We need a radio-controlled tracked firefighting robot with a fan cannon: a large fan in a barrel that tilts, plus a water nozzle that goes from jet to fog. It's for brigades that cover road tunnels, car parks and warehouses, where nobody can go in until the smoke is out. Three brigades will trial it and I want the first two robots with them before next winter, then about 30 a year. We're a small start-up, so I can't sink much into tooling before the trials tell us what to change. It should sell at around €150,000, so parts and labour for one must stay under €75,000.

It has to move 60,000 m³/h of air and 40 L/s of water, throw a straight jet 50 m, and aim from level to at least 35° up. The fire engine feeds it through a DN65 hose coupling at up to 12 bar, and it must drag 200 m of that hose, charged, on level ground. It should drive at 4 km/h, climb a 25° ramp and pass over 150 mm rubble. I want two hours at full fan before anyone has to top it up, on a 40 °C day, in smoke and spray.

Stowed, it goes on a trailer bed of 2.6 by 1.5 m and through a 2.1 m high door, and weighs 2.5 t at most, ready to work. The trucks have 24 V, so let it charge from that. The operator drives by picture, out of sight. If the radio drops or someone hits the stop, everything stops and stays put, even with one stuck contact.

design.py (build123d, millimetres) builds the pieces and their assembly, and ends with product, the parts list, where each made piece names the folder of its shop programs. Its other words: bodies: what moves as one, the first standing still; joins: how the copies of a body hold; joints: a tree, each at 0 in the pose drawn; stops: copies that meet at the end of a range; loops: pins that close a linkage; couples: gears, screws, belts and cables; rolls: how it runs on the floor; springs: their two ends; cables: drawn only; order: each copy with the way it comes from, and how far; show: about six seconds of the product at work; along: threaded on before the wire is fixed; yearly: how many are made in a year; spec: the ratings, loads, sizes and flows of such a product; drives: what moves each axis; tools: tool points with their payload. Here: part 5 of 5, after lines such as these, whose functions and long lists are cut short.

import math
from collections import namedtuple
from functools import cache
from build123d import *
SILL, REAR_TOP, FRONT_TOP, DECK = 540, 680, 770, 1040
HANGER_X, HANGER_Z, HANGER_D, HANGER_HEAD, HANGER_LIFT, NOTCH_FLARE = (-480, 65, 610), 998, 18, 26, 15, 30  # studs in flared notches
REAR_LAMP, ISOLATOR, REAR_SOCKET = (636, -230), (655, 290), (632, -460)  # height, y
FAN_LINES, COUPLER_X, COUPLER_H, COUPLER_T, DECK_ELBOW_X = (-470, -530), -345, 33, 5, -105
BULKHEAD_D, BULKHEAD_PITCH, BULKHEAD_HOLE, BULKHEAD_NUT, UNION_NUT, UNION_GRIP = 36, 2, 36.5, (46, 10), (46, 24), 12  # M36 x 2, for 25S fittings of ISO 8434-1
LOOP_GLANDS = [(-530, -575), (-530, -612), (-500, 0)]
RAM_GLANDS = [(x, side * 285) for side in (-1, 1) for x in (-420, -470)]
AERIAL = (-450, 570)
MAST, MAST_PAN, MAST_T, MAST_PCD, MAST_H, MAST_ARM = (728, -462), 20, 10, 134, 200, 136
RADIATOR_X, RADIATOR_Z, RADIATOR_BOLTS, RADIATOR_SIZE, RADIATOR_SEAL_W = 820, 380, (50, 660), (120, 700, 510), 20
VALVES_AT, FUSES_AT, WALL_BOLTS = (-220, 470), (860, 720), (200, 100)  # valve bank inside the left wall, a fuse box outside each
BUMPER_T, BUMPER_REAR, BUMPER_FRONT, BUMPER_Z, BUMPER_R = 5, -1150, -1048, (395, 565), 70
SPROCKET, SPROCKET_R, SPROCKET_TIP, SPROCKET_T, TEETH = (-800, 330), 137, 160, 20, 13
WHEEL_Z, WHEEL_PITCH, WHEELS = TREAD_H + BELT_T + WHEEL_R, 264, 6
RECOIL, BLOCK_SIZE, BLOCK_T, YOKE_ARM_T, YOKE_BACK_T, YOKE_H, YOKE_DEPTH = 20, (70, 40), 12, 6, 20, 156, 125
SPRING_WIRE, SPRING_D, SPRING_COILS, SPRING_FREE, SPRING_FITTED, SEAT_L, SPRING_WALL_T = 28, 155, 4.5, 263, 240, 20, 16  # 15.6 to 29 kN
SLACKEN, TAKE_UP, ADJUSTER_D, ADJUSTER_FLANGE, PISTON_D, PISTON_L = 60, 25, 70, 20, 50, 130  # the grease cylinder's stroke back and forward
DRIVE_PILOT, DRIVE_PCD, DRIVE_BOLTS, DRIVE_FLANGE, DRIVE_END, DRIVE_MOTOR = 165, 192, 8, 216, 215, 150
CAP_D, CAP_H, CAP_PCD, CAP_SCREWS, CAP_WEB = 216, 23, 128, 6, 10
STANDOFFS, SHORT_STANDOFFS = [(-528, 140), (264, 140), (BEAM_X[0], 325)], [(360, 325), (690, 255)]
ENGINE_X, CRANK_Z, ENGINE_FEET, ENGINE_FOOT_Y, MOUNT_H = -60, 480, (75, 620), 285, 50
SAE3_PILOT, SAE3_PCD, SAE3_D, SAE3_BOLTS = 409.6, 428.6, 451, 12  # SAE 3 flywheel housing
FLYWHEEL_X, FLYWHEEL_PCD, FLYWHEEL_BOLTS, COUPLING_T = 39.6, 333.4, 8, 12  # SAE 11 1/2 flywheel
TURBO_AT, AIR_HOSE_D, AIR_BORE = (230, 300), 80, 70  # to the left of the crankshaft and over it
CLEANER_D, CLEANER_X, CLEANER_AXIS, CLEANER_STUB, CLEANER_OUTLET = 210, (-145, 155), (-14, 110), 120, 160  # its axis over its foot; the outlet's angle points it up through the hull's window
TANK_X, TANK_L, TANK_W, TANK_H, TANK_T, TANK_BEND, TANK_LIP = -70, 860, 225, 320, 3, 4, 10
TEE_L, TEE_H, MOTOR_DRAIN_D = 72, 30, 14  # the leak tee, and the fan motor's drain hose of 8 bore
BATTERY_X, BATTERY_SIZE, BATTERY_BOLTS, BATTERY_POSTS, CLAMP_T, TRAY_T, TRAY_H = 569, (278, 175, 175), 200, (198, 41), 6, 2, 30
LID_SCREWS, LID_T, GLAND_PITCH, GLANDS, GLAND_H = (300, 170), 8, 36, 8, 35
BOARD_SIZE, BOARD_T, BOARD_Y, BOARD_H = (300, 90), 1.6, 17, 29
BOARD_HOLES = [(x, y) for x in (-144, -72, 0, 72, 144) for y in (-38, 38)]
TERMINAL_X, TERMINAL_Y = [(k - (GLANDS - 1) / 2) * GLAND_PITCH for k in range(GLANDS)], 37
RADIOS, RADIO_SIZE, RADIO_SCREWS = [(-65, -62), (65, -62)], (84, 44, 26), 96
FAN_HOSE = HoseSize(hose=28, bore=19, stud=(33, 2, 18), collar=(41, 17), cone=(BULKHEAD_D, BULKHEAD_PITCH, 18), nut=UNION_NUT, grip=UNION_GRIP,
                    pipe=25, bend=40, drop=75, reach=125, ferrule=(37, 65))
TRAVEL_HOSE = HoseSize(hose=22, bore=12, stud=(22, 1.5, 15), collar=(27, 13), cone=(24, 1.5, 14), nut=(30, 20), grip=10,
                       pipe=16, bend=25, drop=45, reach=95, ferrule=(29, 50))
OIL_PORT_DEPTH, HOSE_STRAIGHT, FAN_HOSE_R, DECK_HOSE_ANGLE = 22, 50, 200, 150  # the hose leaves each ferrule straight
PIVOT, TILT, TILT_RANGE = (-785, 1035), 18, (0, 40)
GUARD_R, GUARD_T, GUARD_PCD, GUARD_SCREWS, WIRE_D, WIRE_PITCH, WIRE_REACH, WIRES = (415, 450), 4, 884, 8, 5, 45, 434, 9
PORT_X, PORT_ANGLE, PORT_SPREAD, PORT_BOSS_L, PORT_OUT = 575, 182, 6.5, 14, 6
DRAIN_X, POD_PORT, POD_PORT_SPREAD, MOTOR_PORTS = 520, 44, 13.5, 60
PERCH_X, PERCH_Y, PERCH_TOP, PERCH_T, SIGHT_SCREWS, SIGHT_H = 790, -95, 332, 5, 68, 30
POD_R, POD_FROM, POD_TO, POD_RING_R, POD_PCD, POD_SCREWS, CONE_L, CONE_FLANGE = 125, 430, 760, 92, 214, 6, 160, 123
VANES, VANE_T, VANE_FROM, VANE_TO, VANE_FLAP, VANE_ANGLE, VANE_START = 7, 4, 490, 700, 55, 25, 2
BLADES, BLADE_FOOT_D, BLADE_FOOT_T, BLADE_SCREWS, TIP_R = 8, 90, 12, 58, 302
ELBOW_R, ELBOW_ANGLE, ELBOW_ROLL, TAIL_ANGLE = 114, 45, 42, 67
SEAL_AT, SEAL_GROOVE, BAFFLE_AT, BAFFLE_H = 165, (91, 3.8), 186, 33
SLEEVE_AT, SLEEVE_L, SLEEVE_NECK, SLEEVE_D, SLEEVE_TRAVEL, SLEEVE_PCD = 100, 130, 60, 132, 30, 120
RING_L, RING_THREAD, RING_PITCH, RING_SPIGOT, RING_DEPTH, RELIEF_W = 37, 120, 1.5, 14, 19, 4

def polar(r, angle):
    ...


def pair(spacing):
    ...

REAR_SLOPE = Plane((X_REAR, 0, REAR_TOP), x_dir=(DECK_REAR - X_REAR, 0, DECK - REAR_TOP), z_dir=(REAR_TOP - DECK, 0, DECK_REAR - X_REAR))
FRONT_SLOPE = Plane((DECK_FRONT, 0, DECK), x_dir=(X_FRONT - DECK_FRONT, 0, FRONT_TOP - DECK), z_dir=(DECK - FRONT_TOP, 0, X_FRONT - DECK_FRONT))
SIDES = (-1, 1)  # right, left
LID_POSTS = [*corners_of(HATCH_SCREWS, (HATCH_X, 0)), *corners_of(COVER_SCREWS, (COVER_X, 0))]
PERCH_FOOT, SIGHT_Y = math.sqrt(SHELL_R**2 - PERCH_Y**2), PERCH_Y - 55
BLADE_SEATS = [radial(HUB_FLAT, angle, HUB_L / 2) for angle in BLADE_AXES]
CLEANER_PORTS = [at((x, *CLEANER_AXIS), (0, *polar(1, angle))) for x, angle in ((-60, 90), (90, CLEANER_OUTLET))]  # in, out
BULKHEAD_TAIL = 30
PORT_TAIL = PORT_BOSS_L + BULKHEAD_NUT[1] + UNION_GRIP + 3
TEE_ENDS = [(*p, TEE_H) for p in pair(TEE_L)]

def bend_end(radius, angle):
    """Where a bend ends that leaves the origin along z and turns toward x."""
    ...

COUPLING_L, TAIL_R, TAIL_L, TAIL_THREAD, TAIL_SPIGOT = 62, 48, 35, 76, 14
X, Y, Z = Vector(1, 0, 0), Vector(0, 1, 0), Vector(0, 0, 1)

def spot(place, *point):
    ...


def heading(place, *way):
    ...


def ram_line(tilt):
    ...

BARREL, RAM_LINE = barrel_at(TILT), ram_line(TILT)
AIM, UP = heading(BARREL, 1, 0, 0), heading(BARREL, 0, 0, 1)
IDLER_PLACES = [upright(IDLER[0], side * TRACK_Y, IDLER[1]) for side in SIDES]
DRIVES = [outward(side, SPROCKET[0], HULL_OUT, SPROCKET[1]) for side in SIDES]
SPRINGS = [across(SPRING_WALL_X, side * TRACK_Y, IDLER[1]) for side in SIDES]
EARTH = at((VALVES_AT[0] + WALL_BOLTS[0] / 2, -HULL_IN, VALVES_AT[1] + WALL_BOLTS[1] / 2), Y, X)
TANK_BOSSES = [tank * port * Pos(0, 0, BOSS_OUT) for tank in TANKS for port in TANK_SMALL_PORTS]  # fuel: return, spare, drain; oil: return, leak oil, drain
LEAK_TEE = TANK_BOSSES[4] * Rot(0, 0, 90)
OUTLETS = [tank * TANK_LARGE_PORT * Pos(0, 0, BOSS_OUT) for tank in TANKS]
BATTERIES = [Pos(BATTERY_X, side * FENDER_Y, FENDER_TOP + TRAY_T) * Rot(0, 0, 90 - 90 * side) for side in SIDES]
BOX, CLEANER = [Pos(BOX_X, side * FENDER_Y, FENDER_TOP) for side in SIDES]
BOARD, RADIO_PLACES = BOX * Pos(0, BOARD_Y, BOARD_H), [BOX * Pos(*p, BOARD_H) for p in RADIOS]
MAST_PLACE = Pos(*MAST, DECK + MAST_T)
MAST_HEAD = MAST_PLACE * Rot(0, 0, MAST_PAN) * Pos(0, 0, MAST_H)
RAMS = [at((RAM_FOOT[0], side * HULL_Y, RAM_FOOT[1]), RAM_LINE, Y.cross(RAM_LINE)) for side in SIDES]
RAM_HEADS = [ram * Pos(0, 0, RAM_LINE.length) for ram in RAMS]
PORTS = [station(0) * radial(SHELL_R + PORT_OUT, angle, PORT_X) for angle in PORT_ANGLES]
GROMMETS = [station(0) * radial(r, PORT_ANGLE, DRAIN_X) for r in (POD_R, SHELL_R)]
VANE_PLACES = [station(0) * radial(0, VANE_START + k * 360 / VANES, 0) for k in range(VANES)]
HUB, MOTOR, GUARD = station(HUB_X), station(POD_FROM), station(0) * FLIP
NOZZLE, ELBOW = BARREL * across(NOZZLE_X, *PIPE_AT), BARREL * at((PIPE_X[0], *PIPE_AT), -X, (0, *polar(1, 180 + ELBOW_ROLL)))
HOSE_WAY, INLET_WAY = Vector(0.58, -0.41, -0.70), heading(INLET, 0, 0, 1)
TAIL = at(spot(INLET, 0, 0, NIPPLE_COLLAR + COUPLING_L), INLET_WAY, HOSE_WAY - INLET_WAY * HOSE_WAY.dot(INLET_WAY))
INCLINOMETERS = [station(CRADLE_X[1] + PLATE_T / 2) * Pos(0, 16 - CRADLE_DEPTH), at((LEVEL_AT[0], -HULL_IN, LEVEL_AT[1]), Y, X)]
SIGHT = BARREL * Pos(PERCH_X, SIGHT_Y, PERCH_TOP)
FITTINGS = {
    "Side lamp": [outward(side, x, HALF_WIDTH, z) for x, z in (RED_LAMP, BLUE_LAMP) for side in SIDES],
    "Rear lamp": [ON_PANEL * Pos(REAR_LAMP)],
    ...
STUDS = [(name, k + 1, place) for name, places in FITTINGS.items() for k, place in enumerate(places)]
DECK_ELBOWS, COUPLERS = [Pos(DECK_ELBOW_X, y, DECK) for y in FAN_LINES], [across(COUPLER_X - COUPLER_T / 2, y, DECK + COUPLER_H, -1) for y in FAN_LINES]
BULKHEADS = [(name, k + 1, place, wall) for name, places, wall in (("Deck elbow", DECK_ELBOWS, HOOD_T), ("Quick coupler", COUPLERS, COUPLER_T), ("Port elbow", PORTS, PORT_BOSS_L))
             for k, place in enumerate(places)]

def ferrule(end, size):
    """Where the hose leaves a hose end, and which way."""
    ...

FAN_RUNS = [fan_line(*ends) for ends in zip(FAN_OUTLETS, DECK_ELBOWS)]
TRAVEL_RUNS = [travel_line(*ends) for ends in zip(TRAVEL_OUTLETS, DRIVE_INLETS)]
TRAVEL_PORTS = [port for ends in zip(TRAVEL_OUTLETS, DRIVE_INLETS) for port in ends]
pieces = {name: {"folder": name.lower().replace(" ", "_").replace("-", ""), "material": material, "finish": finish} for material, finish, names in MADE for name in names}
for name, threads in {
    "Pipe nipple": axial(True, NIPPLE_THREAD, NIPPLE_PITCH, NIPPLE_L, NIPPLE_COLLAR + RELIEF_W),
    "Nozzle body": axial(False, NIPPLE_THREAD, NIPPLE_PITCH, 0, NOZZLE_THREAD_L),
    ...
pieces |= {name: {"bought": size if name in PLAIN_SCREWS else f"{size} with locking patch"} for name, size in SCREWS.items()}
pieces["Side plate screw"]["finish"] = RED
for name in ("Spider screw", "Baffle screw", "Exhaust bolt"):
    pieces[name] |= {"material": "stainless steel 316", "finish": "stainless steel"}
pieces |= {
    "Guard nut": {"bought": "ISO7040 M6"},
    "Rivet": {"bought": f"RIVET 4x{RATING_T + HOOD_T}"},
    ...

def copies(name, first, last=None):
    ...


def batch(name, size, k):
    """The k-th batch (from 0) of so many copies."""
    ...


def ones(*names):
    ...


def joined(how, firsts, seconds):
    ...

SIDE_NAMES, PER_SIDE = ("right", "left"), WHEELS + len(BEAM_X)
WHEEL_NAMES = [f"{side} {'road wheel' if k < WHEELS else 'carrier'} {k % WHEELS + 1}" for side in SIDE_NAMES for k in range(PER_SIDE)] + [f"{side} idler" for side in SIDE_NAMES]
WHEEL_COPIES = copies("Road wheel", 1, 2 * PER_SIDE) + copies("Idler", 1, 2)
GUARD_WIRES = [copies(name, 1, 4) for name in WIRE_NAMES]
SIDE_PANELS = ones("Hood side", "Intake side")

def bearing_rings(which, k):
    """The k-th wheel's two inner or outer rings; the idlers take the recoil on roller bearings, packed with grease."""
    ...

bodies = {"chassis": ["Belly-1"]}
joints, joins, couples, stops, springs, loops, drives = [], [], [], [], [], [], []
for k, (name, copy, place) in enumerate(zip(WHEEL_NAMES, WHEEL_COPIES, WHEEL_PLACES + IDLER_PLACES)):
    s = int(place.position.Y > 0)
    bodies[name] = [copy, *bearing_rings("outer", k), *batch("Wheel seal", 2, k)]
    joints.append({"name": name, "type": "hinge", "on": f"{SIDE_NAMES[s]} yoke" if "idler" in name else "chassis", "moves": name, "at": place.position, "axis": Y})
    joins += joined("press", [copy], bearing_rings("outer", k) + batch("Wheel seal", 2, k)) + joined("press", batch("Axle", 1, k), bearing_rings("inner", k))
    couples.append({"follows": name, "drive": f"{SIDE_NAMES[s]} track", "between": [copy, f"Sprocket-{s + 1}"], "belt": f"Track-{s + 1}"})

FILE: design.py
for s, side in enumerate(SIDE_NAMES):
    n, axle = s + 1, 2 * PER_SIDE + s
    bodies[f"{side} sprocket"] = [f"Drive hub-{n}", f"Sprocket-{n}", f"Hub cap-{n}", *batch("Sprocket screw", DRIVE_BOLTS, s), *batch("Hub cap screw", CAP_SCREWS, s)]
    bodies[f"{side} adjuster"] = [f"Grease cylinder-{n}", f"Grease valve-{n}", f"Draw bolt-{n}"]
    bodies[f"{side} yoke"] = [f"Yoke back-{n}", f"Grease piston-{n}", f"Axle-{axle + 1}", *bearing_rings("inner", axle), *batch("Axle spacer", 2, axle),
                              *batch("Yoke arm", 2, s), *batch("Slide block", 2, s), *batch("Idler bolt", 2, s)]
    bodies[f"{side} ram"] = [f"Ram barrel-{n}"]
    bodies[f"{side} rod"] = [f"Ram rod-{n}", f"Ram fork-{n}", f"Ram pin-{n + 2}", f"Small keeper-{n + 2}", f"Keeper bolt-{n + 4}"]
    joints = [
        {"name": f"{side} track", "type": "hinge", "on": "chassis", "moves": f"{side} sprocket", "at": DRIVES[s].position, "axis": Y},
        {"name": f"{side} recoil", "type": "slide", "on": "chassis", "moves": f"{side} adjuster", "at": SPRINGS[s].position, "axis": X, "range": [-RECOIL, 0]},
        # Drawn back, the idler gives 93 mm of slack, and the lugs need 86 to pass it and the road wheels; forward, a new track stops it, and TAKE_UP is left for wear
        {"name": f"{side} tension", "type": "slide", "on": f"{side} adjuster", "moves": f"{side} yoke", "at": IDLER_PLACES[s].position, "axis": X, "range": [-SLACKEN, 0],
         "holds_by": [f"Grease cylinder-{n}", f"Grease piston-{n}"]},
        *joints,
        {"name": f"{side} ram swing", "type": "hinge", "on": "chassis", "moves": f"{side} ram", "at": RAMS[s].position, "axis": -Y,
         "range": [round(math.degrees(math.atan2(ram_line(t).Z, ram_line(t).X) - math.atan2(RAM_LINE.Z, RAM_LINE.X)), 2) for t in TILT_RANGE]},
        # The piston's stops lie 6 mm past each end of this range, which the controller keeps; they are the tilt's hard stops, at -0.7 and 40.9 degrees
        {"name": f"{side} ram", "type": "slide", "on": f"{side} ram", "moves": f"{side} rod", "at": RAM_HEADS[s].position, "axis": RAM_LINE.normalized(),
         "range": [round(ram_line(t).length - RAM_LINE.length, 2) for t in TILT_RANGE]},
    ]
    loops.append({"between": [f"{side} rod", "barrel"], "at": RAM_HEADS[s].position, "axis": Y})
    stops += [{"joint": f"{side} recoil", "at": 0, "between": [f"Draw bolt-{n}", f"Spring wall-{n}"]}, {"joint": f"{side} recoil", "at": -RECOIL, "between": [f"Grease cylinder-{n}", f"Spring wall-{n}"]},
              {"joint": f"{side} tension", "at": 0, "between": [f"Idler-{n}", f"Track-{n}"]}, {"joint": f"{side} tension", "at": -SLACKEN, "between": [f"Yoke back-{n}", f"Grease cylinder-{n}"]}]
    springs.append({"copy": f"Recoil spring-{n}", "from": ["chassis", SPRINGS[s].position], "to": [f"{side} adjuster", spot(SPRINGS[s], 0, 0, SPRING_FITTED)]})
    drives.append({"joint": f"{side} track", "by": [f"Drive motor-{n}", f"Drive hub-{n}"], "rated": 1400, "peak": 1800, "speed": 430, "brake": True})  # 18 cm3 x 25 at 230 and 300 bar; 4 km/h
    # MAG fillet welds of the hull, yokes, tanks and brackets
    hull, frame, fender = [f"Hull side-{n}"], [f"Track frame-{n}"], [f"Fender-{n}"]
    joins += joined("weld", hull, [*ones("Belly", "Pivot beam", "Radiator shelf", "Air baffle"), *copies("Cross beam", 1, 2), *fender, f"Deck rail-{n}", *batch("Fender gusset", 2, s), *batch("Engine shelf", 2, s), *batch("Shelf rib", 2, s)])
    joins += joined("weld", frame, [*copies("Cross beam", 1, 2), *batch("Idler cheek", 2, s), *copies("Stand-off", 3 * s + 1, 3 * s + 2)])
    joins += joined("weld", [f"Spring wall-{n}"], [*batch("Idler cheek", 2, s), f"Spring seat-{n}"]) + joined("weld", fender, [*batch("Fender gusset", 2, s), *batch("Hood post", 2, s), f"Battery tray-{n}"])
    for k in range(2):
        joins += joined("weld", [f"Cross beam-{k + 1}"], batch("Carrier cheek", 2, 2 * s + k))
        joins += [[f"Engine shelf-{2 * s + k + 1}", f"Shelf rib-{2 * s + k + 1}", "weld"], [f"Yoke arm-{2 * s + k + 1}", f"Slide block-{2 * s + k + 1}", "weld"]]
    joins += joined("weld", [f"Idler cheek-{3 * s + 1}"], batch("Short stand-off", 2, s)) + joined("weld", [f"Pump leg-{n}"], ones("Belly", "Pump shelf"))
    joins += [[f"Stand-off-{3 * n}", f"Carrier cheek-{4 * s + n}", "weld"], [f"Reflector-{2 * s + 1}", SIDE_PANELS[s], "glue"], [f"Reflector-{2 * n}", f"Side plate-{n}", "glue"]]
    joins += joined("weld", [f"Yoke back-{n}"], batch("Yoke arm", 2, s)) + joined("weld", [SIDE_PANELS[s]], batch("Panel hanger", len(HANGER_X), s) + batch("Panel grip", 2, s))
    joins += joined("weld", [f"Tank wrap-{n}"], [f"Tank back-{n}", f"Filler neck-{n}"]) + joined("weld", [f"Tank back-{n}"], [*batch("Weld boss", 3, s), f"Outlet boss-{n}"])
    joins += joined("weld", [f"Pivot foot-{n}"], [*batch("Pivot cheek", 2, s), f"Pivot gusset-{n}"]) + [[f"Pivot gusset-{n}", f"Pivot cheek-{3 * s + 1}", "weld"]]
    joins += joined("weld", [f"Ram foot-{n}"], batch("Ram cheek", 2, s))
    joins += joined("weld", [f"Bumper stay-{n}"], ["Bumper skin-1", f"Bumper flange-{n}"]) + joined("weld", ["Front bar-1"], [f"Front cap-{n}", f"Bumper flange-{n + 2}"])
    joins += joined("weld", [f"Pivot lug-{n}"], copies("Cradle", 1, 2)) + joined("weld", [f"Ram lug-{n}"], copies(("Pipe horn", "Plain horn")[s], 1, 2))
    joins += [[f"Pivot bush-{n}", f"Pivot lug-{n}", "press"], [f"Ram bush-{n}", f"Ram lug-{n}", "press"]]

joins += joined("weld", ["Bumper skin-1"], copies("Bumper plate", 1, 2)) + joined("weld", ["Air baffle-1"], ones("Radiator shelf", "Belly"))
joins += joined("weld", ["Hood roof-1"], [*copies("Hood jamb", 1, 2), *ones("Console", "Coupler plate", "Hatch coaming", "Cover coaming"), *copies("Lid post", 1, len(LID_POSTS))])
joins += joined("glue", ["Hood roof-1"], copies("Tag plate", 1, 2)) + joined("glue", ["Fan shell-1"], copies("Barrel reflector", 1, 2))
joins += [["Rubbing strip-1", "Bumper skin-1", "glue"], ["Radiator seal-1", "Radiator-1", "glue"], ["Fan hub-1", "Fan shaft-1", "press"]]
joins += joined("weld", ["Console-1"], copies("Console end", 1, 2))
ON_SHELL = [*ones("Muzzle shell", "Flare", "Rear saddle", "Sight perch"), *copies("Vane", 1, VANES), *copies("Cradle", 1, 2), *copies("Pipe horn", 1, 2), *copies("Plain horn", 1, 2), *copies("Port boss", 1, 2)]
joins += joined("weld", ["Fan shell-1"], ON_SHELL) + joined("weld", ["Muzzle shell-1"], ones("Lip", "Front saddle")) + [["Flare-1", "Rim hoop-1", "weld"]]
joins += joined("weld", ["Pod-1"], [*copies("Pod ring", 1, 2), *copies("Vane", 1, VANES)]) + joined("weld", ["Pipe strut-1"], ["Pipe horn-2", "Front saddle-1"])
# TIG welds of the water pipe; 309L filler where it meets the mild steel saddles
joins += joined("weld", ["Water pipe-1"], [*ones("Pipe elbow", "Rear saddle", "Front saddle"), "Pipe nipple-2", *copies("Pipe horn", 1, 2)]) + [["Pipe elbow-1", "Pipe nipple-1", "weld"]]
# Resistance welds of the mesh; every crossing is welded, and only those on the two middle wires are listed
joins += joined("weld", ["Guard ring-1"], [wire for four in GUARD_WIRES for wire in four[:2]]) + joined("weld", GUARD_WIRES[0][:2], [wire for four in GUARD_WIRES for wire in four[2:]])

bodies["barrel"] = [
    *ON_SHELL, *ones("Fan shell", "Lip", "Rim hoop", "Pod", "Tail cone", "Front saddle", "Pipe strut", "Sight camera", "Junction box", "Inclinometer", "Guard ring", "Motor plate", "Fan motor"),
    *ones("Water pipe", "Pipe elbow", "Hose coupling", "Hose tail", "Actuator bracket", "Actuator case", "Nozzle body", "Spider", "Spider screw", "Baffle stem", "Baffle", "Baffle screw", "Sleeve seal"),
    *[copy for name in ("Pivot lug", "Pivot bush", "Ram lug", "Ram bush", "Pod ring", "Port elbow", "Union nut", "Grommet", "Barrel reflector", "Pipe nipple", "Gasket", "Guide band", "Actuator screw")
      for copy in copies(name, 1, 2)], *copies("Bulkhead nut", 5, 6),
    *[wire for four in GUARD_WIRES for wire in four], *copies("Guard screw", 1, GUARD_SCREWS), *copies("Guard nut", 1, GUARD_SCREWS),
    *copies("Sensor screw", 1, 6), *copies("Motor screw", 1, 4), *copies("Pod screw", 1, POD_SCREWS), *copies("Cone screw", 1, POD_SCREWS),
]
bodies["impeller"] = [*ones("Fan shaft", "Key", "Fan hub", "Shaft screw", "Spinner"), "Large keeper-3", *copies("Fan blade", 1, BLADES), *copies("Blade screw", 1, 2 * BLADES), *copies("Spinner screw", 1, 4),
                      *copies("Balance screw", 1, 2)]
bodies["sleeve"] = [*ones("Nozzle sleeve", "Nozzle ring", "Sleeve lug", "Actuator rod", "Rod screw"), *copies("Lug screw", 1, 3)]
bodies["mast"], bodies["camera"] = ["Mast column-1"], ["Mast camera-1"]
joints = [
    {"name": "tilt", "type": "hinge", "on": "chassis", "moves": "barrel", "at": (PIVOT[0], 0, PIVOT[1]), "axis": -Y, "range": [t - TILT for t in TILT_RANGE], "holds_by": ones("Ram barrel", "Ram rod")},
    {"name": "fan", "type": "hinge", "on": "barrel", "moves": "impeller", "at": HUB.position, "axis": AIM},
    {"name": "nozzle", "type": "slide", "on": "barrel", "moves": "sleeve", "at": spot(NOZZLE, 0, 0, SEAL_AT), "axis": AIM, "range": [-SLEEVE_TRAVEL, 0]},
    {"name": "camera pan", "type": "hinge", "on": "chassis", "moves": "mast", "at": MAST_PLACE.position, "axis": Z},
    {"name": "camera tilt", "type": "hinge", "on": "mast", "moves": "camera", "at": MAST_HEAD.position, "axis": heading(MAST_HEAD, 0, 1, 0), "range": [0, 115]},
    *joints,
]
drives += [
    {"joint": "tilt", "by": ones("Ram barrel", "Ram rod"), "rated": 6000, "peak": 6800, "speed": 5, "brake": True},
    {"joint": "fan", "by": ones("Fan motor", "Fan shaft"), "rated": 130, "peak": 143, "speed": 21000},  # 28 cm3 at 320 and 350 bar; 60,000 m3/h at 3,500 rpm
    {"joint": "nozzle", "by": ones("Actuator case", "Actuator rod"), "rated": 400, "peak": 500, "speed": 6, "brake": True},
    {"joint": "camera pan", "by": ones("Mast base", "Mast column"), "rated": 6, "peak": 10, "speed": 40, "brake": True},
    {"joint": "camera tilt", "by": ones("Mast column", "Mast camera"), "rated": 6, "peak": 10, "speed": 30, "brake": True},
]


# ================================================================ order of assembly
def put(what, way=None, travel=400):
    return {"put": [what] if isinstance(what, str) else what, **({"from": way, "travel": travel} if way is not None else {})}


def along(what, *moves):
    return {"put": [what] if isinstance(what, str) else what, "path": list(moves)}


def group(name, first, *steps):
    return {"group": name, "steps": [put(first), *steps]}


def per_side(name, size=1, travel=400, way=None):
    """Both sides' copies, each from its own side."""
    return [put(batch(name, size, s), Y * side * (way or 1), travel) for s, side in enumerate(SIDES)]


def both_ends(name, k, travel=60):
    return [put(copy, Y * j, travel) for copy, j in zip(batch(name, 2, k), SIDES)]


def wheel_steps(k):
    bearings = [put(rings, Y * j, 50) for *rings, j in zip(bearing_rings("inner", k), bearing_rings("outer", k), SIDES)]
    return group(WHEEL_NAMES[k], WHEEL_COPIES[k], put(f"Axle-{k + 1}", Y, 180), *bearings, *both_ends("Wheel seal", k, 30), *both_ends("Axle spacer", k, 30))


def fitting_steps(wanted):
    lenses = {"Side lamp": copies("Red lens", 1, 2) + copies("Blue lens", 1, 2), "Rear lamp": ["Rear lens-1"], "Headlamp": copies("Headlamp lens", 1, 2)}
    steps = []
    for n, (name, k, place) in enumerate(STUDS):
        if wanted(name, k - 1):
            steps += [put([f"{name}-{k}", *lenses.get(name, [])[k - 1:k]], heading(place, 0, 0, 1), 40), put(f"Panel nut-{n + 1}", heading(place, 0, 0, -1), 30)]
    return steps


def bulkhead_steps(wanted, *away):
    return [step for n, (name, k, place, _) in enumerate(BULKHEADS) if name == wanted
            for step in (put(f"{name}-{k}", heading(place, 0, 0, 1), 50), along(f"Bulkhead nut-{n + 1}", heading(place, 0, 0, -35), *away))]


def keeper_steps(name, first, bolt, *away):
    """Both sides' keepers and their bolts, from between the brackets."""
    return [along(copy, Y * -side * 22, *away) for s, side in enumerate(SIDES) for copy in (f"{name}-{first + s}", f"Keeper bolt-{bolt + s}")]


order = [
    put("Belly-1"), *per_side("Hull side"), put(copies("Cross beam", 1, 2), -Y, 1300), put(copies("Track frame", 1, 2), -Z, 200), put(copies("Carrier cheek", 1, 8), Z, 200),
    put(copies("Idler cheek", 1, 4), X, 600), put(copies("Spring wall", 1, 2), Z, 250), put(copies("Spring seat", 1, 2), X, 700),
    *per_side("Stand-off", 3), *per_side("Short stand-off", 2), put(copies("Pump leg", 1, 2), Z, 900), put("Pump shelf-1", Z, 800),
    put(copies("Engine shelf", 1, 4), Z, 800), *per_side("Shelf rib", 2, 150, -1), put("Air baffle-1", Z, 900), put("Radiator shelf-1", Z, 800), *per_side("Fender"), *per_side("Fender gusset", 2),
    put(copies("Hood post", 1, 4) + copies("Battery tray", 1, 2), Z), put(copies("Deck rail", 1, 2), Z), put("Pivot beam-1", REAR_SLOPE.z_dir),
]
for s, side in enumerate(SIDES):
    n, axle, out, first = s + 1, 2 * PER_SIDE + s, Y * side, PER_SIDE * s
    yoke = f"{SIDE_NAMES[s]} yoke"
    order += [
        wheel_steps(axle),
        group(yoke, f"Yoke back-{n}", *both_ends("Yoke arm", s), *both_ends("Slide block", s), put([f"Grease cylinder-{n}", f"Grease piston-{n}"], -X), put(f"@{WHEEL_NAMES[axle]}", X), *both_ends("Idler bolt", s)),
        # The draw bolt takes up 31 mm of thread before it starts to preload the spring
        put(f"Recoil spring-{n}", X, 700), put(f"@{yoke}", X, 700), put(f"Draw bolt-{n}", -X, 100), put(f"Grease valve-{n}", out),
    ]
    for k in range(first, first + PER_SIDE):
        order += [wheel_steps(k), put(f"@{WHEEL_NAMES[k]}", -Z, 200) if k - first < WHEELS else along(f"@{WHEEL_NAMES[k]}", Z * 65, X * -160, out * 300)]
        for name in ("Axle washer", "Axle bolt"):
            order += both_ends(name, k, 36) if k - first < WHEELS else [along(copy, Y * j * 150, *([Z * 900] if j != side else [])) for copy, j in zip(batch(name, 2, k), SIDES)]
    order += [
        put([f"Drive motor-{n}", f"Drive hub-{n}"], out, 450), along(batch("Drive screw", DRIVE_BOLTS, s), out * -200, Z * 150, X * 500, Z * 800), put(f"Sprocket-{n}", out), put(batch("Sprocket screw", DRIVE_BOLTS, s), out),
        put(f"Hub cap-{n}", out), put(batch("Hub cap screw", CAP_SCREWS, s), out),
        {"put": [f"Track-{n}"], "in_place": "wound"},  # with the idler pushed back, the endless track is hooked on the sprocket and levered over idler and wheels; grease then tightens it
        group(f"tank {n}", f"Tank back-{n}", put([f"Outlet boss-{n}", *batch("Weld boss", 3, s)[:2]], -out, 60), put(f"Weld boss-{3 * n}", X * -side, 60), put(f"Tank wrap-{n}", out), put(f"Filler neck-{n}", Z),
              put(ones("Fuel strainer", "Suction strainer")[s], -out, 200), put(f"Tank plug-{n + 1}", X * -side, 30)),
        group(f"pivot bracket {n}", f"Pivot foot-{n}", put(batch("Pivot cheek", 2, s), REAR_SLOPE.z_dir), put(f"Pivot gusset-{n}", out)),
        group(f"ram bracket {n}", f"Ram foot-{n}", put(batch("Ram cheek", 2, s), Z)),
    ]
order += [
    group("rear bumper", "Bumper skin-1", put(copies("Bumper stay", 1, 2), X), put(copies("Bumper flange", 1, 2), X), put("Bumper plate-1", -Z), put("Bumper plate-2", Z), put("Rubbing strip-1", -X)),
    put("@rear bumper", -X), put(copies("Bumper bolt", 1, 8), X, 40),
    group("front bumper", "Front bar-1", *per_side("Front cap"), put(copies("Bumper flange", 3, 4), -X)), put("@front bumper", X), put(copies("Bumper bolt", 9, 16), -X, 40),
    put(ones("Fuse box", "Main fuse"), Z), *[along(batch("Wall bolt", 4, s), Y * side * 90, Z * 500) for s, side in enumerate(SIDES)], put("Valve bank-1", -Y, 200), put(batch("Wall bolt", 4, 2), -Y, 150),
    put("Earth lug-1", Y, 100), put("Earth bolt-1", Y, 100), put("Inclinometer-2", Y, 100), put(copies("Sensor screw", 7, 8), Y, 100), put(copies("Engine mount", 1, 4), Z, 100),
    along(copies("Engine mount", 5, 6), Z * 100, X * 100, Z * 800),

    group("power pack", "Engine-1", put("Flywheel coupling-1", -X), put(copies("Flywheel bolt", 1, FLYWHEEL_BOLTS), -X), put("Bell housing-1", -X), put(copies("Bell bolt", 1, SAE3_BOLTS), -X),
          *[step for k, name in enumerate(("Fan pump", "Travel pump", "Gear pump")) for step in (put(f"{name}-1", -X), along(batch("Pump bolt", 2, k), X * -32, Z * 250))],
          put("Pump foot-1", -Z), put(copies("Pump foot bolt", 1, 2), -Z)),
    along("@power pack", Z * 110, X * 270, Z * 900), put(copies("Engine bolt", 1, 6), Z, 40),
    # The hoses come with their ends crimped on, and are coupled from the rear forward; each end is held in line with its hose while its nut is tightened
    *[along(f"{name}-{k + 1}", heading(port, 0, 0, 25), Z * 300, X * 400, Z * 600) for name in ("Travel adapter", "Travel hose end")
      for k, port in sorted(enumerate(TRAVEL_PORTS), key=lambda numbered: numbered[1].position.X)],
    *[along(what, Y * -30, Z * 800) for what in (copies("Fan adapter", 1, 2), "Fan hose end-3", "Fan hose end-1")],
    along("Radiator-1", X * 45, Z * 800), along(copies("Radiator bolt", 3, 4), Z * 30, X * -125, Z * 800), along(copies("Radiator bolt", 1, 2), Z * 30, X * -75, Z * 800),
    put("Radiator seal-1", Z, 600), *[put(f"@tank {s + 1}", Y * side) for s, side in enumerate(SIDES)],
    put(ones("Hose nipple", "Tank plug"), Y, 30), put(ones("Return filter", "Leak tee"), -Y, 30), put("Exhaust hose-1", Y, 500), put(copies("Exhaust bolt", 1, 2), Y, 30),
    group("controller", "Control box-1", *fitting_steps(lambda name, _: name == "Box gland"), put(ones("Controller board", "Radio receiver", "Video transmitter"), Z, 120),
          put(copies("Board screw", 1, len(BOARD_HOLES)) + copies("Radio screw", 1, 4), Z, 120), put("Control lid-1", Z), put(copies("Lid screw", 1, 4), Z)),
    along("@controller", Z * 135, Y * -400), along("Air cleaner-1", Y * 20, Z * 135, Y * 400), put(copies("Fender bolt", 1, 16), Z, 30),
    *[along(f"Battery-{s + 1}", Z * 40, Y * side * 400) for s, side in enumerate(SIDES)], *per_side("Battery clamp"),
    *[along(batch("Battery bolt", 2, s), Z * 210, Y * side * 400) for s, side in enumerate(SIDES)],
    group("hood", "Hood roof-1", *per_side("Hood jamb"), put(ones("Console", "Coupler plate", "Hatch coaming", "Cover coaming") + copies("Lid post", 1, len(LID_POSTS)), Z), put(copies("Tag plate", 1, 2), -X),
          put("Console end-1", -X, 60), put("Console end-2", X, 60), put("Rating plate-1", REAR_SLOPE.z_dir), put(copies("Rivet", 1, 4), REAR_SLOPE.z_dir), put("Hood grommet-1", FRONT_SLOPE.z_dir, 60),
          *fitting_steps(lambda name, _: name not in ("Box gland", "Side lamp")), *bulkhead_steps("Deck elbow"), put("Silencer-1", Z), put(copies("Silencer bolt", 1, 4), -Z, 60)),
    put("@hood", Z, 700), *[along(f"Fan hose end-{n}", Z * -35, X * -450, Z * -150, Y * -300) for n in (2, 4)],
    put(copies("Filler cap", 1, 2), Z), put(copies("Deck plug", 1, 2), Z), put("Deck plug-3", FRONT_SLOPE.z_dir),
    put(ones("Hatch", "Pump cover"), Z), put(copies("Hatch screw", 1, 4) + copies("Cover screw", 1, 4), Z),
    *[put(f"@pivot bracket {n}", REAR_SLOPE.z_dir) for n in (1, 2)], put(copies("Deck bolt", 1, 8), REAR_SLOPE.z_dir), *[put(f"@ram bracket {n}", Z) for n in (1, 2)],
    put("Mast plate-1", Z), put(copies("Deck bolt", 9, 20), Z), put(ones("Mast base", "Mast column", "Mast camera"), Z), put(copies("Mast screw", 1, 4), Z),

    group("stator", "Pod-1", put("Pod ring-1", -AIM), put("Pod ring-2", AIM), *[put(f"Vane-{k + 1}", heading(place, 0, 0, 1)) for k, place in enumerate(VANE_PLACES)]),
    group("water pipe", "Water pipe-1", put("Pipe elbow-1", -AIM), put("Pipe nipple-1", INLET_WAY), put("Pipe nipple-2", AIM)),
    group("fan drive", ones("Fan motor", "Fan shaft"), put("Motor plate-1", -AIM), put(copies("Motor screw", 1, 4), -AIM), put("Key-1", Y, 60)),
    # The blades are sorted to 1 g in opposite pairs; the impeller is balanced on a mandrel in two planes to ISO 21940 G6.3, 170 g mm in all, and goes on with its hub at 150 C;
    # the locking patch of its screws is a grade for 170 C
    group("impeller", "Fan hub-1", *[put(what, heading(HUB * seat, 0, 0, 1), 250) for k, seat in enumerate(BLADE_SEATS) for what in (f"Fan blade-{k + 1}", batch("Blade screw", 2, k))],
          put("Balance screw-1", -AIM), put("Balance screw-2", AIM)),
    group("guard", "Guard ring-1", *[put([wire for four in GUARD_WIRES for wire in four[k:k + 2]], -AIM) for k in (0, 2)]),
    group("actuator", ones("Actuator case", "Actuator rod"), put("Actuator bracket-1", -AIM), put(copies("Actuator screw", 1, 2), -AIM)),
    group("stem", "Baffle stem-1", put("Spider-1", -AIM), put("Spider screw-1", -AIM)),
    group("nozzle", "Nozzle body-1", put("@stem", -AIM), put("Gasket-2", -AIM), put("Baffle-1", AIM), put("Baffle screw-1", AIM), put("Sleeve seal-1", AIM),
          {"put": copies("Guide band", 1, 2), "in_place": "wound"}),
    group("sleeve", "Nozzle sleeve-1", put("Sleeve lug-1", -AIM), put(copies("Lug screw", 1, 3), -AIM), put("Nozzle ring-1", AIM)),
    group("coupling", ones("Hose coupling", "Hose tail"), put("Gasket-1", -INLET_WAY)),
    # Each shell goes on with its seam still open, and is drawn tight on the stator, or on the fan shell, before it is welded
    group("barrel", "Fan shell-1", put("@stator", AIM, 700), *[put(f"Port boss-{k + 1}", heading(place, 0, 0, 1)) for k, place in enumerate(PORTS)],
          put("Muzzle shell-1", AIM, 300), put("Lip-1", -UP), put("Flare-1", -AIM), put("Rim hoop-1", -AIM), put(copies("Cradle", 1, 2), -UP), put(copies("Pivot lug", 1, 2), -UP),
          put([*copies("Pipe horn", 1, 2), *ones("Rear saddle", "Front saddle")], UP - Y), put(copies("Plain horn", 1, 2), UP + Y), *per_side("Ram lug"), put("Pipe strut-1", -Y), put("Sight perch-1", UP),
          put("@water pipe", UP), *per_side("Pivot bush"), *per_side("Ram bush"),
          *[put(f"Grommet-{k + 1}", heading(place, 0, 0, 1), 60) for k, place in enumerate(GROMMETS)], *bulkhead_steps("Port elbow", AIM * -800),
          *[along(f"Union nut-{k + 1}", heading(place, 0, 0, -30), AIM * -800) for k, place in enumerate(PORTS)],
          put("@fan drive", -AIM, 700), put(copies("Pod screw", 1, POD_SCREWS), -AIM, 500), put("@impeller", -AIM, 500), put("Large keeper-3", -AIM, 500), put("Shaft screw-1", -AIM, 500),
          put("Tail cone-1", AIM, 900), put(copies("Cone screw", 1, POD_SCREWS), AIM, 900), put("Spinner-1", -AIM), put(copies("Spinner screw", 1, 4), -AIM), put("@guard", -AIM), put(copies("Guard screw", 1, GUARD_SCREWS), -AIM), put(copies("Guard nut", 1, GUARD_SCREWS), AIM, 40),
          put("@actuator", AIM), put("@nozzle", AIM), put("@sleeve", AIM), put("Rod screw-1", AIM), along("@coupling", INLET_WAY * 40, Y * -300),
          put(copies("Barrel reflector", 1, 2), -Y, 60), put("Junction box-1", -Y), put(copies("Sensor screw", 1, 2), -AIM, 60),
          put("Inclinometer-1", -UP), put(copies("Sensor screw", 5, 6), AIM, 60), put("Sight camera-1", UP), put(copies("Sensor screw", 3, 4), UP, 10)),
    *[put([f"Ram barrel-{n}", f"Ram rod-{n}", f"Ram fork-{n}"], Z) for n in (1, 2)], *per_side("Ram pin"), *keeper_steps("Small keeper", 1, 3, Z * 800),
    put("@barrel", UP, 900), *per_side("Pivot pin"), *keeper_steps("Large keeper", 1, 1, REAR_SLOPE.x_dir * -600),
    *[put(f"Ram pin-{s + 3}", Y * side) for s, side in enumerate(SIDES)], *keeper_steps("Small keeper", 3, 5, UP * -150, AIM * 1000),
    *bulkhead_steps("Quick coupler"),
    *[step for s, side in enumerate(SIDES) for step in (
        group(f"side panel {s + 1}", SIDE_PANELS[s], put(batch("Panel hanger", len(HANGER_X), s) + batch("Panel grip", 2, s), Y * -side, 60), *fitting_steps(lambda name, k: name == "Side lamp" and k % 2 == s)),
        along(f"@side panel {s + 1}", Z * HANGER_LIFT, Y * side * 300))],
    *per_side("Hood washer", 2), *per_side("Hood screw", 2), *per_side("Corner screw"), *per_side("Side plate"), *per_side("Side plate screw", len(STANDOFFS + SHORT_STANDOFFS)), *per_side("Reflector", 2),
]


# ================================================================ hoses and cables
def laid(d, *corners, body="chassis", radius=None):
    """Points along a run of straights with bends of 3.2 d, or of the radius given."""
    corners = [Vector(p) for p in corners]
    ways = [(b - a).normalized() for a, b in zip(corners, corners[1:])]
    points = [(corners[0], ways[0])]
    for corner, before, after in zip(corners[1:], ways, ways[1:]):
        reach = (radius or 3.2 * d) * math.tan(math.radians(before.get_angle(after)) / 2)
        points += [(corner - before * reach, before), (corner + after * reach, after)]
    return [[body, point, way] for point, way in [*points, (corners[-1], ways[-1])]]


def cable(d, *through, finish="black rubber"):
    return {"d": d, "finish": finish, "through": list(through)}


def run(d, *corners, body="chassis", finish="black rubber"):
    return cable(d, *laid(d, *corners, body=body), finish=finish)


def fan_hose(lower, upper, corner):
    """One sweep from the pump through the hull's window to the deck."""
    start, first, last, end = laid(FAN_HOSE.hose, ferrule(lower, FAN_HOSE)[0], corner, ferrule(upper, FAN_HOSE)[0], radius=FAN_HOSE_R)
    before, after = first[2], last[2]
    crown = corner + (after - before).normalized() * (math.hypot((corner - first[1]).length, FAN_HOSE_R) - FAN_HOSE_R)
    return cable(FAN_HOSE.hose, start, first, ["chassis", crown, (before + after).normalized()], last, end)


def travel_hose(*ends):
    """One half circle from pump to drive, which gives as the pumps move on their mounts."""
    (start, way), (end, _) = [ferrule(place, TRAVEL_HOSE) for place in ends]
    straight, span = way * HOSE_STRAIGHT, end - start
    crown = start + straight + (span + way * span.length) / 2
    points = [(start, way), (start + straight, way), (crown, span.normalized()), (end + straight, -way), (end, -way)]
    return cable(TRAVEL_HOSE.hose, *[["chassis", *point] for point in points])


def on_barrel(*points):
    return [spot(BARREL, *p) for p in points]


def round_barrel(x, radius, angle):
    return spot(BARREL, x, *polar(radius, angle))


def tail(name, k, depth):
    """The point so far behind a fitting's panel."""
    return spot(FITTINGS[name][k], 0, 0, -depth)


def loom(k, lane):
    """From the board's k-th plug through its gland to a lane in the engine bay."""
    start = spot(BOX, TERMINAL_X[k], BOARD_Y + TERMINAL_Y + 3, GLAND_H)
    return start, (start.X, lane, start.Z)


def post(s, j):
    return spot(BATTERIES[s], j * BATTERY_POSTS[0] / 2, BATTERY_POSTS[1], BATTERY_SIZE[2] + 20)


def rise(point, z):
    return Vector(Vector(point).X, Vector(point).Y, z)


def fuse_box(side, y, z):
    """A point on the rear face of a fuse box."""
    return FUSES_AT[0] - 82, side * y, z


GLAND_TOP = DECK + 24
LOOP = Vector(-0.35, -0.2, -0.92).normalized()  # the way in which the drain line hangs beside the barrel
# The fan hoses' round loops: two points of each beside the barrel, and the ways in which both pass them
FAN_LOOPS = [[(250, -402, -75), (238, -473, -236)], [(270, -382, -136), (261, -434, -268)]]
FAN_LOOP_WAYS = [Vector(-0.26, -0.35, -1).normalized(), Vector(0.95, -0.5, -1).normalized()]

# Oil. Closed circuits: the fan pump to the fan motor (104 L/min, 350 bar, 19 bore), the travel pump's two halves to the two drives (45 L/min each, 300 bar).
# Their hose is compact spiral, ISO 18752, 420 bar: 3/4 inch, 28 outside, least bend radius 120, for the fan; 1/2 inch, 22 outside, least bend radius 90, for the drives. 4SP and 4SH are too stiff.
# Open circuit, 40 L/min at 112 bar: strainer, gear pump, valve bank. Its flow control gives the rams 6 L/min, and they return to its tank gallery; the rest, past brake release and
# take-offs, charges the pumps at 22 bar, and what they don't take goes through the cooler and the filter. Travel pump, drives and fan motor drain freely to the leak tee.
# Flushing: fan pump and fan motor each let 8 L/min of hot oil from the loop's low side through their cases. The fan pump's case drains to the tank gallery, and so through the cooler.
# Power: the fan takes 63 kW and the auxiliaries 7. When the engine sags under 2,450 rpm, the controller destrokes the fan pump first and the tracks next.
# Heat: 50 kW from the coolant and 17 from the oil, on an 80 kW pack. Its air comes in through the left side panel, under both lids and at the stern, and leaves at the front and the nose.
LEAK_ENDS = [spot(LEAK_TEE, *p) for p in TEE_ENDS]  # lower, upper
hoses = [
    *[travel_hose(*line) for line in TRAVEL_RUNS],
    *[fan_hose(*line) for line in FAN_RUNS],
    *[run(FAN_HOSE.hose, spot(elbow, -45, 0, COUPLER_H), spot(coupler, 0, 0, -BULKHEAD_TAIL)) for elbow, coupler in zip(DECK_ELBOWS, COUPLERS)],
    *[cable(FAN_HOSE.hose, ["barrel", spot(port, -70, 0, COUPLER_H), -AIM], *[["barrel", *point] for point in zip(on_barrel(*loop), FAN_LOOP_WAYS)], ["chassis", spot(coupler, 0, 0, 210), X])
      for port, coupler, loop in zip(PORTS, COUPLERS[::-1], FAN_LOOPS)],
    *[run(25, spot(port, 0, 0, UNION_GRIP - UNION_NUT[1] - PORT_TAIL), spot(BARREL, PORT_X, -70, z), body="barrel", finish="zinc steel") for port, (z, _) in zip(PORTS, pair(MOTOR_PORTS)[::-1])],
    cable(MOTOR_DRAIN_D, *laid(MOTOR_DRAIN_D, round_barrel(DRAIN_X, 52, PORT_ANGLE), round_barrel(DRAIN_X, 362, PORT_ANGLE), round_barrel(470, 368, PORT_ANGLE), body="barrel"),
          ["barrel", spot(BARREL, 285, -460, -165), LOOP], ["chassis", (-680, -590, 1130), Vector(3, -1, 0).normalized()],
          *laid(MOTOR_DRAIN_D, (*LOOP_GLANDS[1], GLAND_TOP), (*LOOP_GLANDS[1], 945), (-485, -540, 945), (-485, -100, 945), (-468, LEAK_ENDS[1].Y, 900), LEAK_ENDS[1] + Z * 61, LEAK_ENDS[1])),
    run(42, spot(OUTLETS[1], 0, 0, 70), (TANK_X, 180, 603), (-330, 135, 603), (-620, 95, 690), (-790, 0, 690), (-780, 0, CRANK_Z + 47)),
    run(22, (-780, 52, CRANK_Z), (-780, 150, CRANK_Z), (-560, 335, VALVES_AT[1]), (VALVES_AT[0] - 82, 335, VALVES_AT[1])),
    run(22, (VALVES_AT[0] + 82, 325, VALVES_AT[1]), (RADIATOR_X - RADIATOR_SIZE[0] / 2, 325, VALVES_AT[1])),
    run(22, (RADIATOR_X - RADIATOR_SIZE[0] / 2, 325, 520), (30, 325, 520), (-100, 315, 803), spot(TANK_BOSSES[3], 45, 0, 68)),
    run(14, (-200, 335, 420), (-200, 335, 360), (-200, 240, 360), (-245, 150, 430), (-245, 90, 430)),
    run(14, (-290, 0, 395), (-290, 0, 340), (-420, 0, 340), (-420, 0, 395)),
    run(22, (-290, 90, 525), (-290, 160, 525), (-247, 235, VALVES_AT[1] + 33), (-247, 305, VALVES_AT[1] + 33)),
    run(16, (-405, 90, 530), (-405, 225, 530), (-430, 225, 690), LEAK_ENDS[0] - Z * 70, LEAK_ENDS[0]),
    *[run(10, (SPROCKET[0], side * 262, 385), (SPROCKET[0], side * 262, 430), (-670, side * 170, 430), (-670, side * 90, 430)) for side in SIDES],
    *[run(10, (x, 335, 420), (x, 335, 300), *crossing, (SPROCKET[0] + 69, side * 335, 300)) for side, x, crossing in ((-1, -250, [(-250, -335, 300)]), (1, -280, []))],
    *[run(12, (x, y, 520), (x, y, 560), (-750 - 40 * k, y, 560), (-750 - 40 * k, 80 + 30 * k, 580), tail("Oil take-off", k, 90), tail("Oil take-off", k, 18)) for k, (x, y) in enumerate(((-290, 318), (-270, 350)))],
    *[cable(10, *laid(10, (x, 345, 520), (x, 345, z), (*gland, z), (*gland, GLAND_TOP + 10)), [f"{SIDE_NAMES[k // 2]} ram", spot(RAMS[k // 2], -38, -SIDES[k // 2] * 20, port), Y * SIDES[k // 2]])
      for k, (gland, x, z, port) in enumerate(zip(RAM_GLANDS, (-145, -165, -185, -205), (982, 982, 962, 945), (70, 97) * 2))],
]
# Engine: fuel feed through the water separator, fuel return, air, coolant
hoses += [
    run(12, spot(OUTLETS[0], 0, 0, 70), (TANK_X, -250, 603), (300, -235, 872), (ENGINE_X + 410, -235, 872)),
    run(10, spot(TANK_BOSSES[0], 0, 0, 45), (130, -285, 800), (420, -285, 680), (420, -240, 680)),
    run(AIR_HOSE_D, *[spot(CLEANER * CLEANER_PORTS[1], 0, 0, z) for z in (CLEANER_STUB, 390)], (-300, 130, 795), *[(ENGINE_X + x, TURBO_AT[0], CRANK_Z + TURBO_AT[1]) for x in (160, 340)]),
    *[run(38, (ENGINE_X + 660, -200, z), (RADIATOR_X - RADIATOR_SIZE[0] / 2, -200, z)) for z in (460, 850)],
]
# The DN65 fire hose that the robot drags
HOSE_END = TAIL * bend_end(TAIL_R, TAIL_ANGLE) * Pos(0, 0, TAIL_L)
hoses.append(cable(75, ["barrel", HOSE_END.position, heading(HOSE_END, 0, 0, 1)], ["chassis", (-480, -900, 700), Vector(0.58, -0.38, -0.72)], ["chassis", (-170, -1100, 320), Vector(0.55, -0.4, -0.73)],
                   ["chassis", (230, -1500, 38), Vector(0.65, -0.76, 0)], finish="#e8e6dc plastic"))

# Rails
#   24 V, 300 A starting: two batteries in series, through the main fuse and the isolator to the starter. Minus is on the engine, which a strap ties to the hull.
#   24 V, 55 A from the alternator and 20 A from the charging socket: each through its own fuse to the batteries, ahead of the isolator, so that no switch can dump the load.
#   24 V, 20 A: plus from the starter stud and minus from the battery to the fuse box, and two cores on to board J5, which has the surge diodes.
#   24 V keyed, 5 A: relay K1, worked by the key switch, for lamps, sensors, cameras, radios and both stop loops. With the key off, nothing draws current.
#   24 V switched, 12 A: a 15 A fuse, and relays K2 and K3 in series. Each coil runs through a contact of its own in the stop button and in the receiver, and through the processor's enable.
#       It feeds all solenoids, the fuel valve, the nozzle and the mast: when it drops, the pumps go to neutral, the spring brakes close, the rams lock and the engine stops.
#       The processor reads both loops, the link between the relays and the rail; it closes one relay at a time to find a welded contact, and only after a new start command.
#   5 V, 0.5 A: a 72 V converter on the board, with its own fuse, for the processor.
# Looms; each has its own fuse of 1 to 5 A, and all outputs switch the plus, so that a core chafed to the hull moves nothing
#   J1 lamps: rear, side and head lamps, 3.3 A.
#   J2 pumps: left and right track, forward and back, and fan; 0.8 A each, pulse-width.
#   J3 valve bank: tilt up and down (pulse-width), brake release, take-off, 0.8 A each; on from there, both speed pickups and both inclinometers, to inputs.
#   J4 engine: fuel valve, starter relay and throttle; oil pressure, coolant temperature and engine speed to inputs.
#   J6 mast: 24 V switched, 1.3 A, and the serial line for both servo motors; video.
#   J7 console: both stop loops; key switch; selectors for start, lamps, and radio or cable; pilot lamps.
#   J8 barrel: the nozzle's actuator, 0.5 A, on an H-bridge; 24 V for the sight camera; video.
#   J9 receiver with both stop loops, and the socket for the cable remote; J10 video transmitter, with the aerial.
CONTROLS = [("Stop button", 0), ("Key switch", 0), *[("Selector", k) for k in range(3)], *[("Pilot lamp", k) for k in (2, 1, 0)]]
ISOLATOR_STUDS = [tail("Isolator", 0, 30) + Y * 6 * j for j in SIDES]
RADIO_TOPS = [spot(place, 0, 0, RADIO_SIZE[2]) for place in RADIO_PLACES]
leads = [
    run(12, post(0, -1), rise(post(0, -1), 930), rise(post(1, 1), 930), post(1, 1)),
    run(12, post(0, 1), rise(post(0, 1), 800), (post(0, 1).X - 25, -322, 800), (post(0, 1).X - 25, -322, 520), (post(0, 1).X - 25, -150, 520)),
    run(12, post(1, -1), rise(post(1, -1), 785), (600, 520, 785), (700, 435, 750), fuse_box(1, 435, 750), finish="red rubber"),
    run(12, fuse_box(1, 408, 752), (650, 408, 752), (630, 358, 690), (630, 358, 385), (-640, 358, 385), (-800, 368, 640), ISOLATOR_STUDS[1] + X * 90, ISOLATOR_STUDS[1], finish="red rubber"),
    run(8, post(0, 1), rise(post(0, 1), 780), (600, -470, 780), (720, -438, 758), fuse_box(-1, 438, 758)),
    run(10, (ENGINE_X + 55, -SAE3_D / 2, CRANK_Z), (ENGINE_X + 55, -290, CRANK_Z), spot(EARTH, 80, 0, 6.5), spot(EARTH, 34, 0, 6.5)),
    run(12, ISOLATOR_STUDS[0], ISOLATOR_STUDS[0] + X * 90, (-620, 262, 860), (0, 262, 860), (0, 262, 700), (130, 195, 660), (130, 195, 575), finish="red rubber"),
    run(10, (ENGINE_X + 625, 273, 610), (ENGINE_X + 625, 335, 610), (600, 400, 730), (700, 405, 728), fuse_box(1, 405, 728), finish="red rubber"),
    run(10, (70, 195, 575), (70, 195, 730), (-160, 195, 730), (-160, -355, 730), (630, -355, 730), (690, -408, 735), fuse_box(-1, 408, 735), finish="red rubber"),
    run(8, tail("Charging socket", 0, 18), tail("Charging socket", 0, 60), (-700, 40, 780), (-700, 470, 780), (-540, 605, 895), (740, 605, 895), (800, 425, 850), (800, 425, FUSES_AT[1] + 50)),
    run(8, *loom(0, -300), tail("Rear lamp", 0, 80), tail("Rear lamp", 0, 18)),
    run(6, tail("Rear lamp", 0, 18), tail("Rear lamp", 0, 50), (-850, -300, 690), (-850, -560, 690), tail("Side lamp", 0, 70), tail("Side lamp", 0, 16)),
    run(6, tail("Rear lamp", 0, 18), tail("Rear lamp", 0, 50), (-740, REAR_LAMP[1], 800), (-740, 595, 800), tail("Side lamp", 1, 45), tail("Side lamp", 1, 16)),
    *[run(6, tail("Side lamp", s, 16), tail("Side lamp", s, 45), (-600, side * 625, 875), (700, side * 625, 875), tail("Side lamp", s + 2, 45), tail("Side lamp", s + 2, 16)) for s, side in enumerate(SIDES)],
    *[run(6, tail("Side lamp", s + 2, 16), tail("Side lamp", s + 2, 100), tail("Headlamp", s, 60), tail("Headlamp", s, 18)) for s in range(2)],
    run(8, *loom(1, -260), (-740, -120, 590), (-610, -120, 590), (-610, -85, 590)),
    *[run(8, (start, 0, 595), (end, 0, 595)) for start, end in ((-575, -490), (-420, -305))],
    run(8, *loom(2, -280), (-814, -280, 700), (-220, -280, 700), (-220, 200, 690), (-220, 200, VALVES_AT[1]), (-220, 260, VALVES_AT[1])),
    run(6, (-274, 260, VALVES_AT[1]), (-274, 225, VALVES_AT[1]), (-400, 200, 345), (-760, 200, 288), (-760, 237, 288)),
    run(6, spot(INCLINOMETERS[1], 0, 0, 20), spot(INCLINOMETERS[1], 0, 0, 60), (-450, -300, 315), (-185, -300, 315), (-166, 225, 315), (-166, 225, VALVES_AT[1] - 10), (-166, 260, VALVES_AT[1] - 10)),
    run(6, (SPROCKET[0], 237, 288), (SPROCKET[0], -237, 288)),
    cable(6, ["barrel", spot(INCLINOMETERS[0], 0, 0, 20), AIM], ["chassis", (-545, 0, 1105), X],
          *laid(6, (*LOOP_GLANDS[2], GLAND_TOP), (*LOOP_GLANDS[2], 760), (-185, 150, 660), (-175, 225, 655), (-166, 225, VALVES_AT[1]), (-166, 260, VALVES_AT[1]))),
    run(8, *loom(3, -300), (-778, -300, 650), (480, -300, 650), (480, -240, 650)),
    run(10, *loom(4, -317), (-300, -317, 583), (-200, -355, 760), (630, -355, 760), (690, -408, 758), fuse_box(-1, 408, 758)),
    run(8, *loom(5, -332), (-706, -332, 700), (-480, -332, 880), (600, -332, 880), (600, MAST[1], 880), (600, MAST[1], 975), (*MAST, 975), MAST_PLACE.position),
    run(8, *loom(6, -345), (-670, -345, 700), (-460, -345, 885), (215, -345, 885), rise(tail("Stop button", 0, 30), 885), tail("Stop button", 0, 60), tail("Stop button", 0, 30)),
    *[run(4, tail(*a, 30), tail(*a, 55), tail(*b, 55), tail(*b, 30)) for a, b in zip(CONTROLS, CONTROLS[1:])],
    cable(10, *laid(10, *loom(7, -358), (-634, -358, 800), (-634, LOOP_GLANDS[0][1], 800), (*LOOP_GLANDS[0], 910), (*LOOP_GLANDS[0], GLAND_TOP)),
          ["chassis", (-680, -548, 1165), Vector(-3, 1, 0).normalized()], ["barrel", spot(BARREL, 220, -445, -45), -FAN_LOOP_WAYS[0]],
          *laid(10, *on_barrel((430, -345, 42), (620, -325, 70), (620, -305, 183)), body="barrel")),
    run(6, *on_barrel((603, -290, 183), (603, -310, 108), (780, -312, 108), (930, -312, 110), (1100, -300, 160), (1240, -290, 170), (1240, -290, 212)), body="barrel"),
    run(6, *on_barrel((595, -300, 215), (555, -300, 215), (555, -200, 265), (555, SIGHT_Y, 300), (700, SIGHT_Y, PERCH_TOP + SIGHT_H)), spot(SIGHT, -35, 0, SIGHT_H), body="barrel"),
    *[run(5, top + Y * 12, top + (0, 12, 28), top + (0, 50, 28), top + (0, 50, -18)) for top in RADIO_TOPS],
    run(5, RADIO_TOPS[0] + (-30, 12, 0), RADIO_TOPS[0] + (-30, 12, 23), spot(FITTINGS["Box gland"][8], 0, 0, 30), tail("Remote socket", 0, 50), tail("Remote socket", 0, 18)),
    run(5, RADIO_TOPS[1] + (30, 12, 0), RADIO_TOPS[1] + (30, 12, 23), spot(FITTINGS["Box gland"][9], 0, 0, 55), (-545, -520, 880), (-505, -420, 925), (-505, -200, 925), (-485, -100, 880), (-490, AERIAL[1], 880), (*AERIAL, 940), tail("Aerial", 0, 18)),
    run(3, RADIO_TOPS[0] + X * 30, RADIO_TOPS[0] + (30, 0, 15), RADIO_TOPS[1] + (-30, 0, 15), RADIO_TOPS[1] - X * 30),
]
# The lanyard of the rear lamp's screw-on lens
lanyard = run(4, tail("Rear lamp", 0, -66), tail("Rear lamp", 0, -82), rise(tail("Rear lamp", 0, -82), BUMPER_Z[1]), finish="chrome")
cables = [*hoses, *leads, lanyard]

product = {
    "name": "Tracked fire-fighting robot with fan cannon",
    "yearly": 30,
    "pieces": pieces, "bodies": bodies, "joins": joins, "joints": joints, "loops": loops, "couples": couples, "stops": stops, "springs": springs, "drives": drives, "cables": cables, "order": order,
    "rolls": {"along": X, "wheels": [[WHEEL_NAMES[k], WHEEL_COPIES[k]] for k in (0, PER_SIDE)], "driven_by": WHEEL_NAMES[0]},
    "tools": [{"on": "Nozzle ring-1", "at": spot(NOZZLE, 0, 0, SLEEVE_AT + SLEEVE_L - RING_SPIGOT + RING_L), "payload_kg": 25}],  # water in the pipe and the hanging hose
    "show": [
        {"move": {"right track": 360, "left track": 360, "tilt": -TILT, "camera tilt": 90}, "seconds": 2},
        {"move": {"tilt": TILT_RANGE[1] - TILT, "camera pan": -60, "fan": 720}, "seconds": 2},
        {"move": {"tilt": 0, "nozzle": -SLEEVE_TRAVEL, "camera pan": 30, "fan": 2880}, "seconds": 2},
    ],
    "spec": {
        "size": [2500, 1350, 2140], "volts": 24,
        "grams": 2150000,
        "flows": [{"of": "water", "bar": 12, "in": spot(HOSE_END, 0, 0, -10), "out": spot(NOZZLE, 45, 0, BAFFLE_AT + BAFFLE_H + 5)}],
        "loads": [{"on": "Nozzle body-1", "newtons": 1600, "way": -AIM}, {"on": "Fan hub-1", "newtons": 1100, "way": -AIM},  # the jet's and the fan's thrust
                  {"on": "Hose coupling-1", "newtons": 3800, "way": -X}, {"in": "Water pipe-1", "bar": 12}],  # the drag of 200 m of charged hose
    },
}
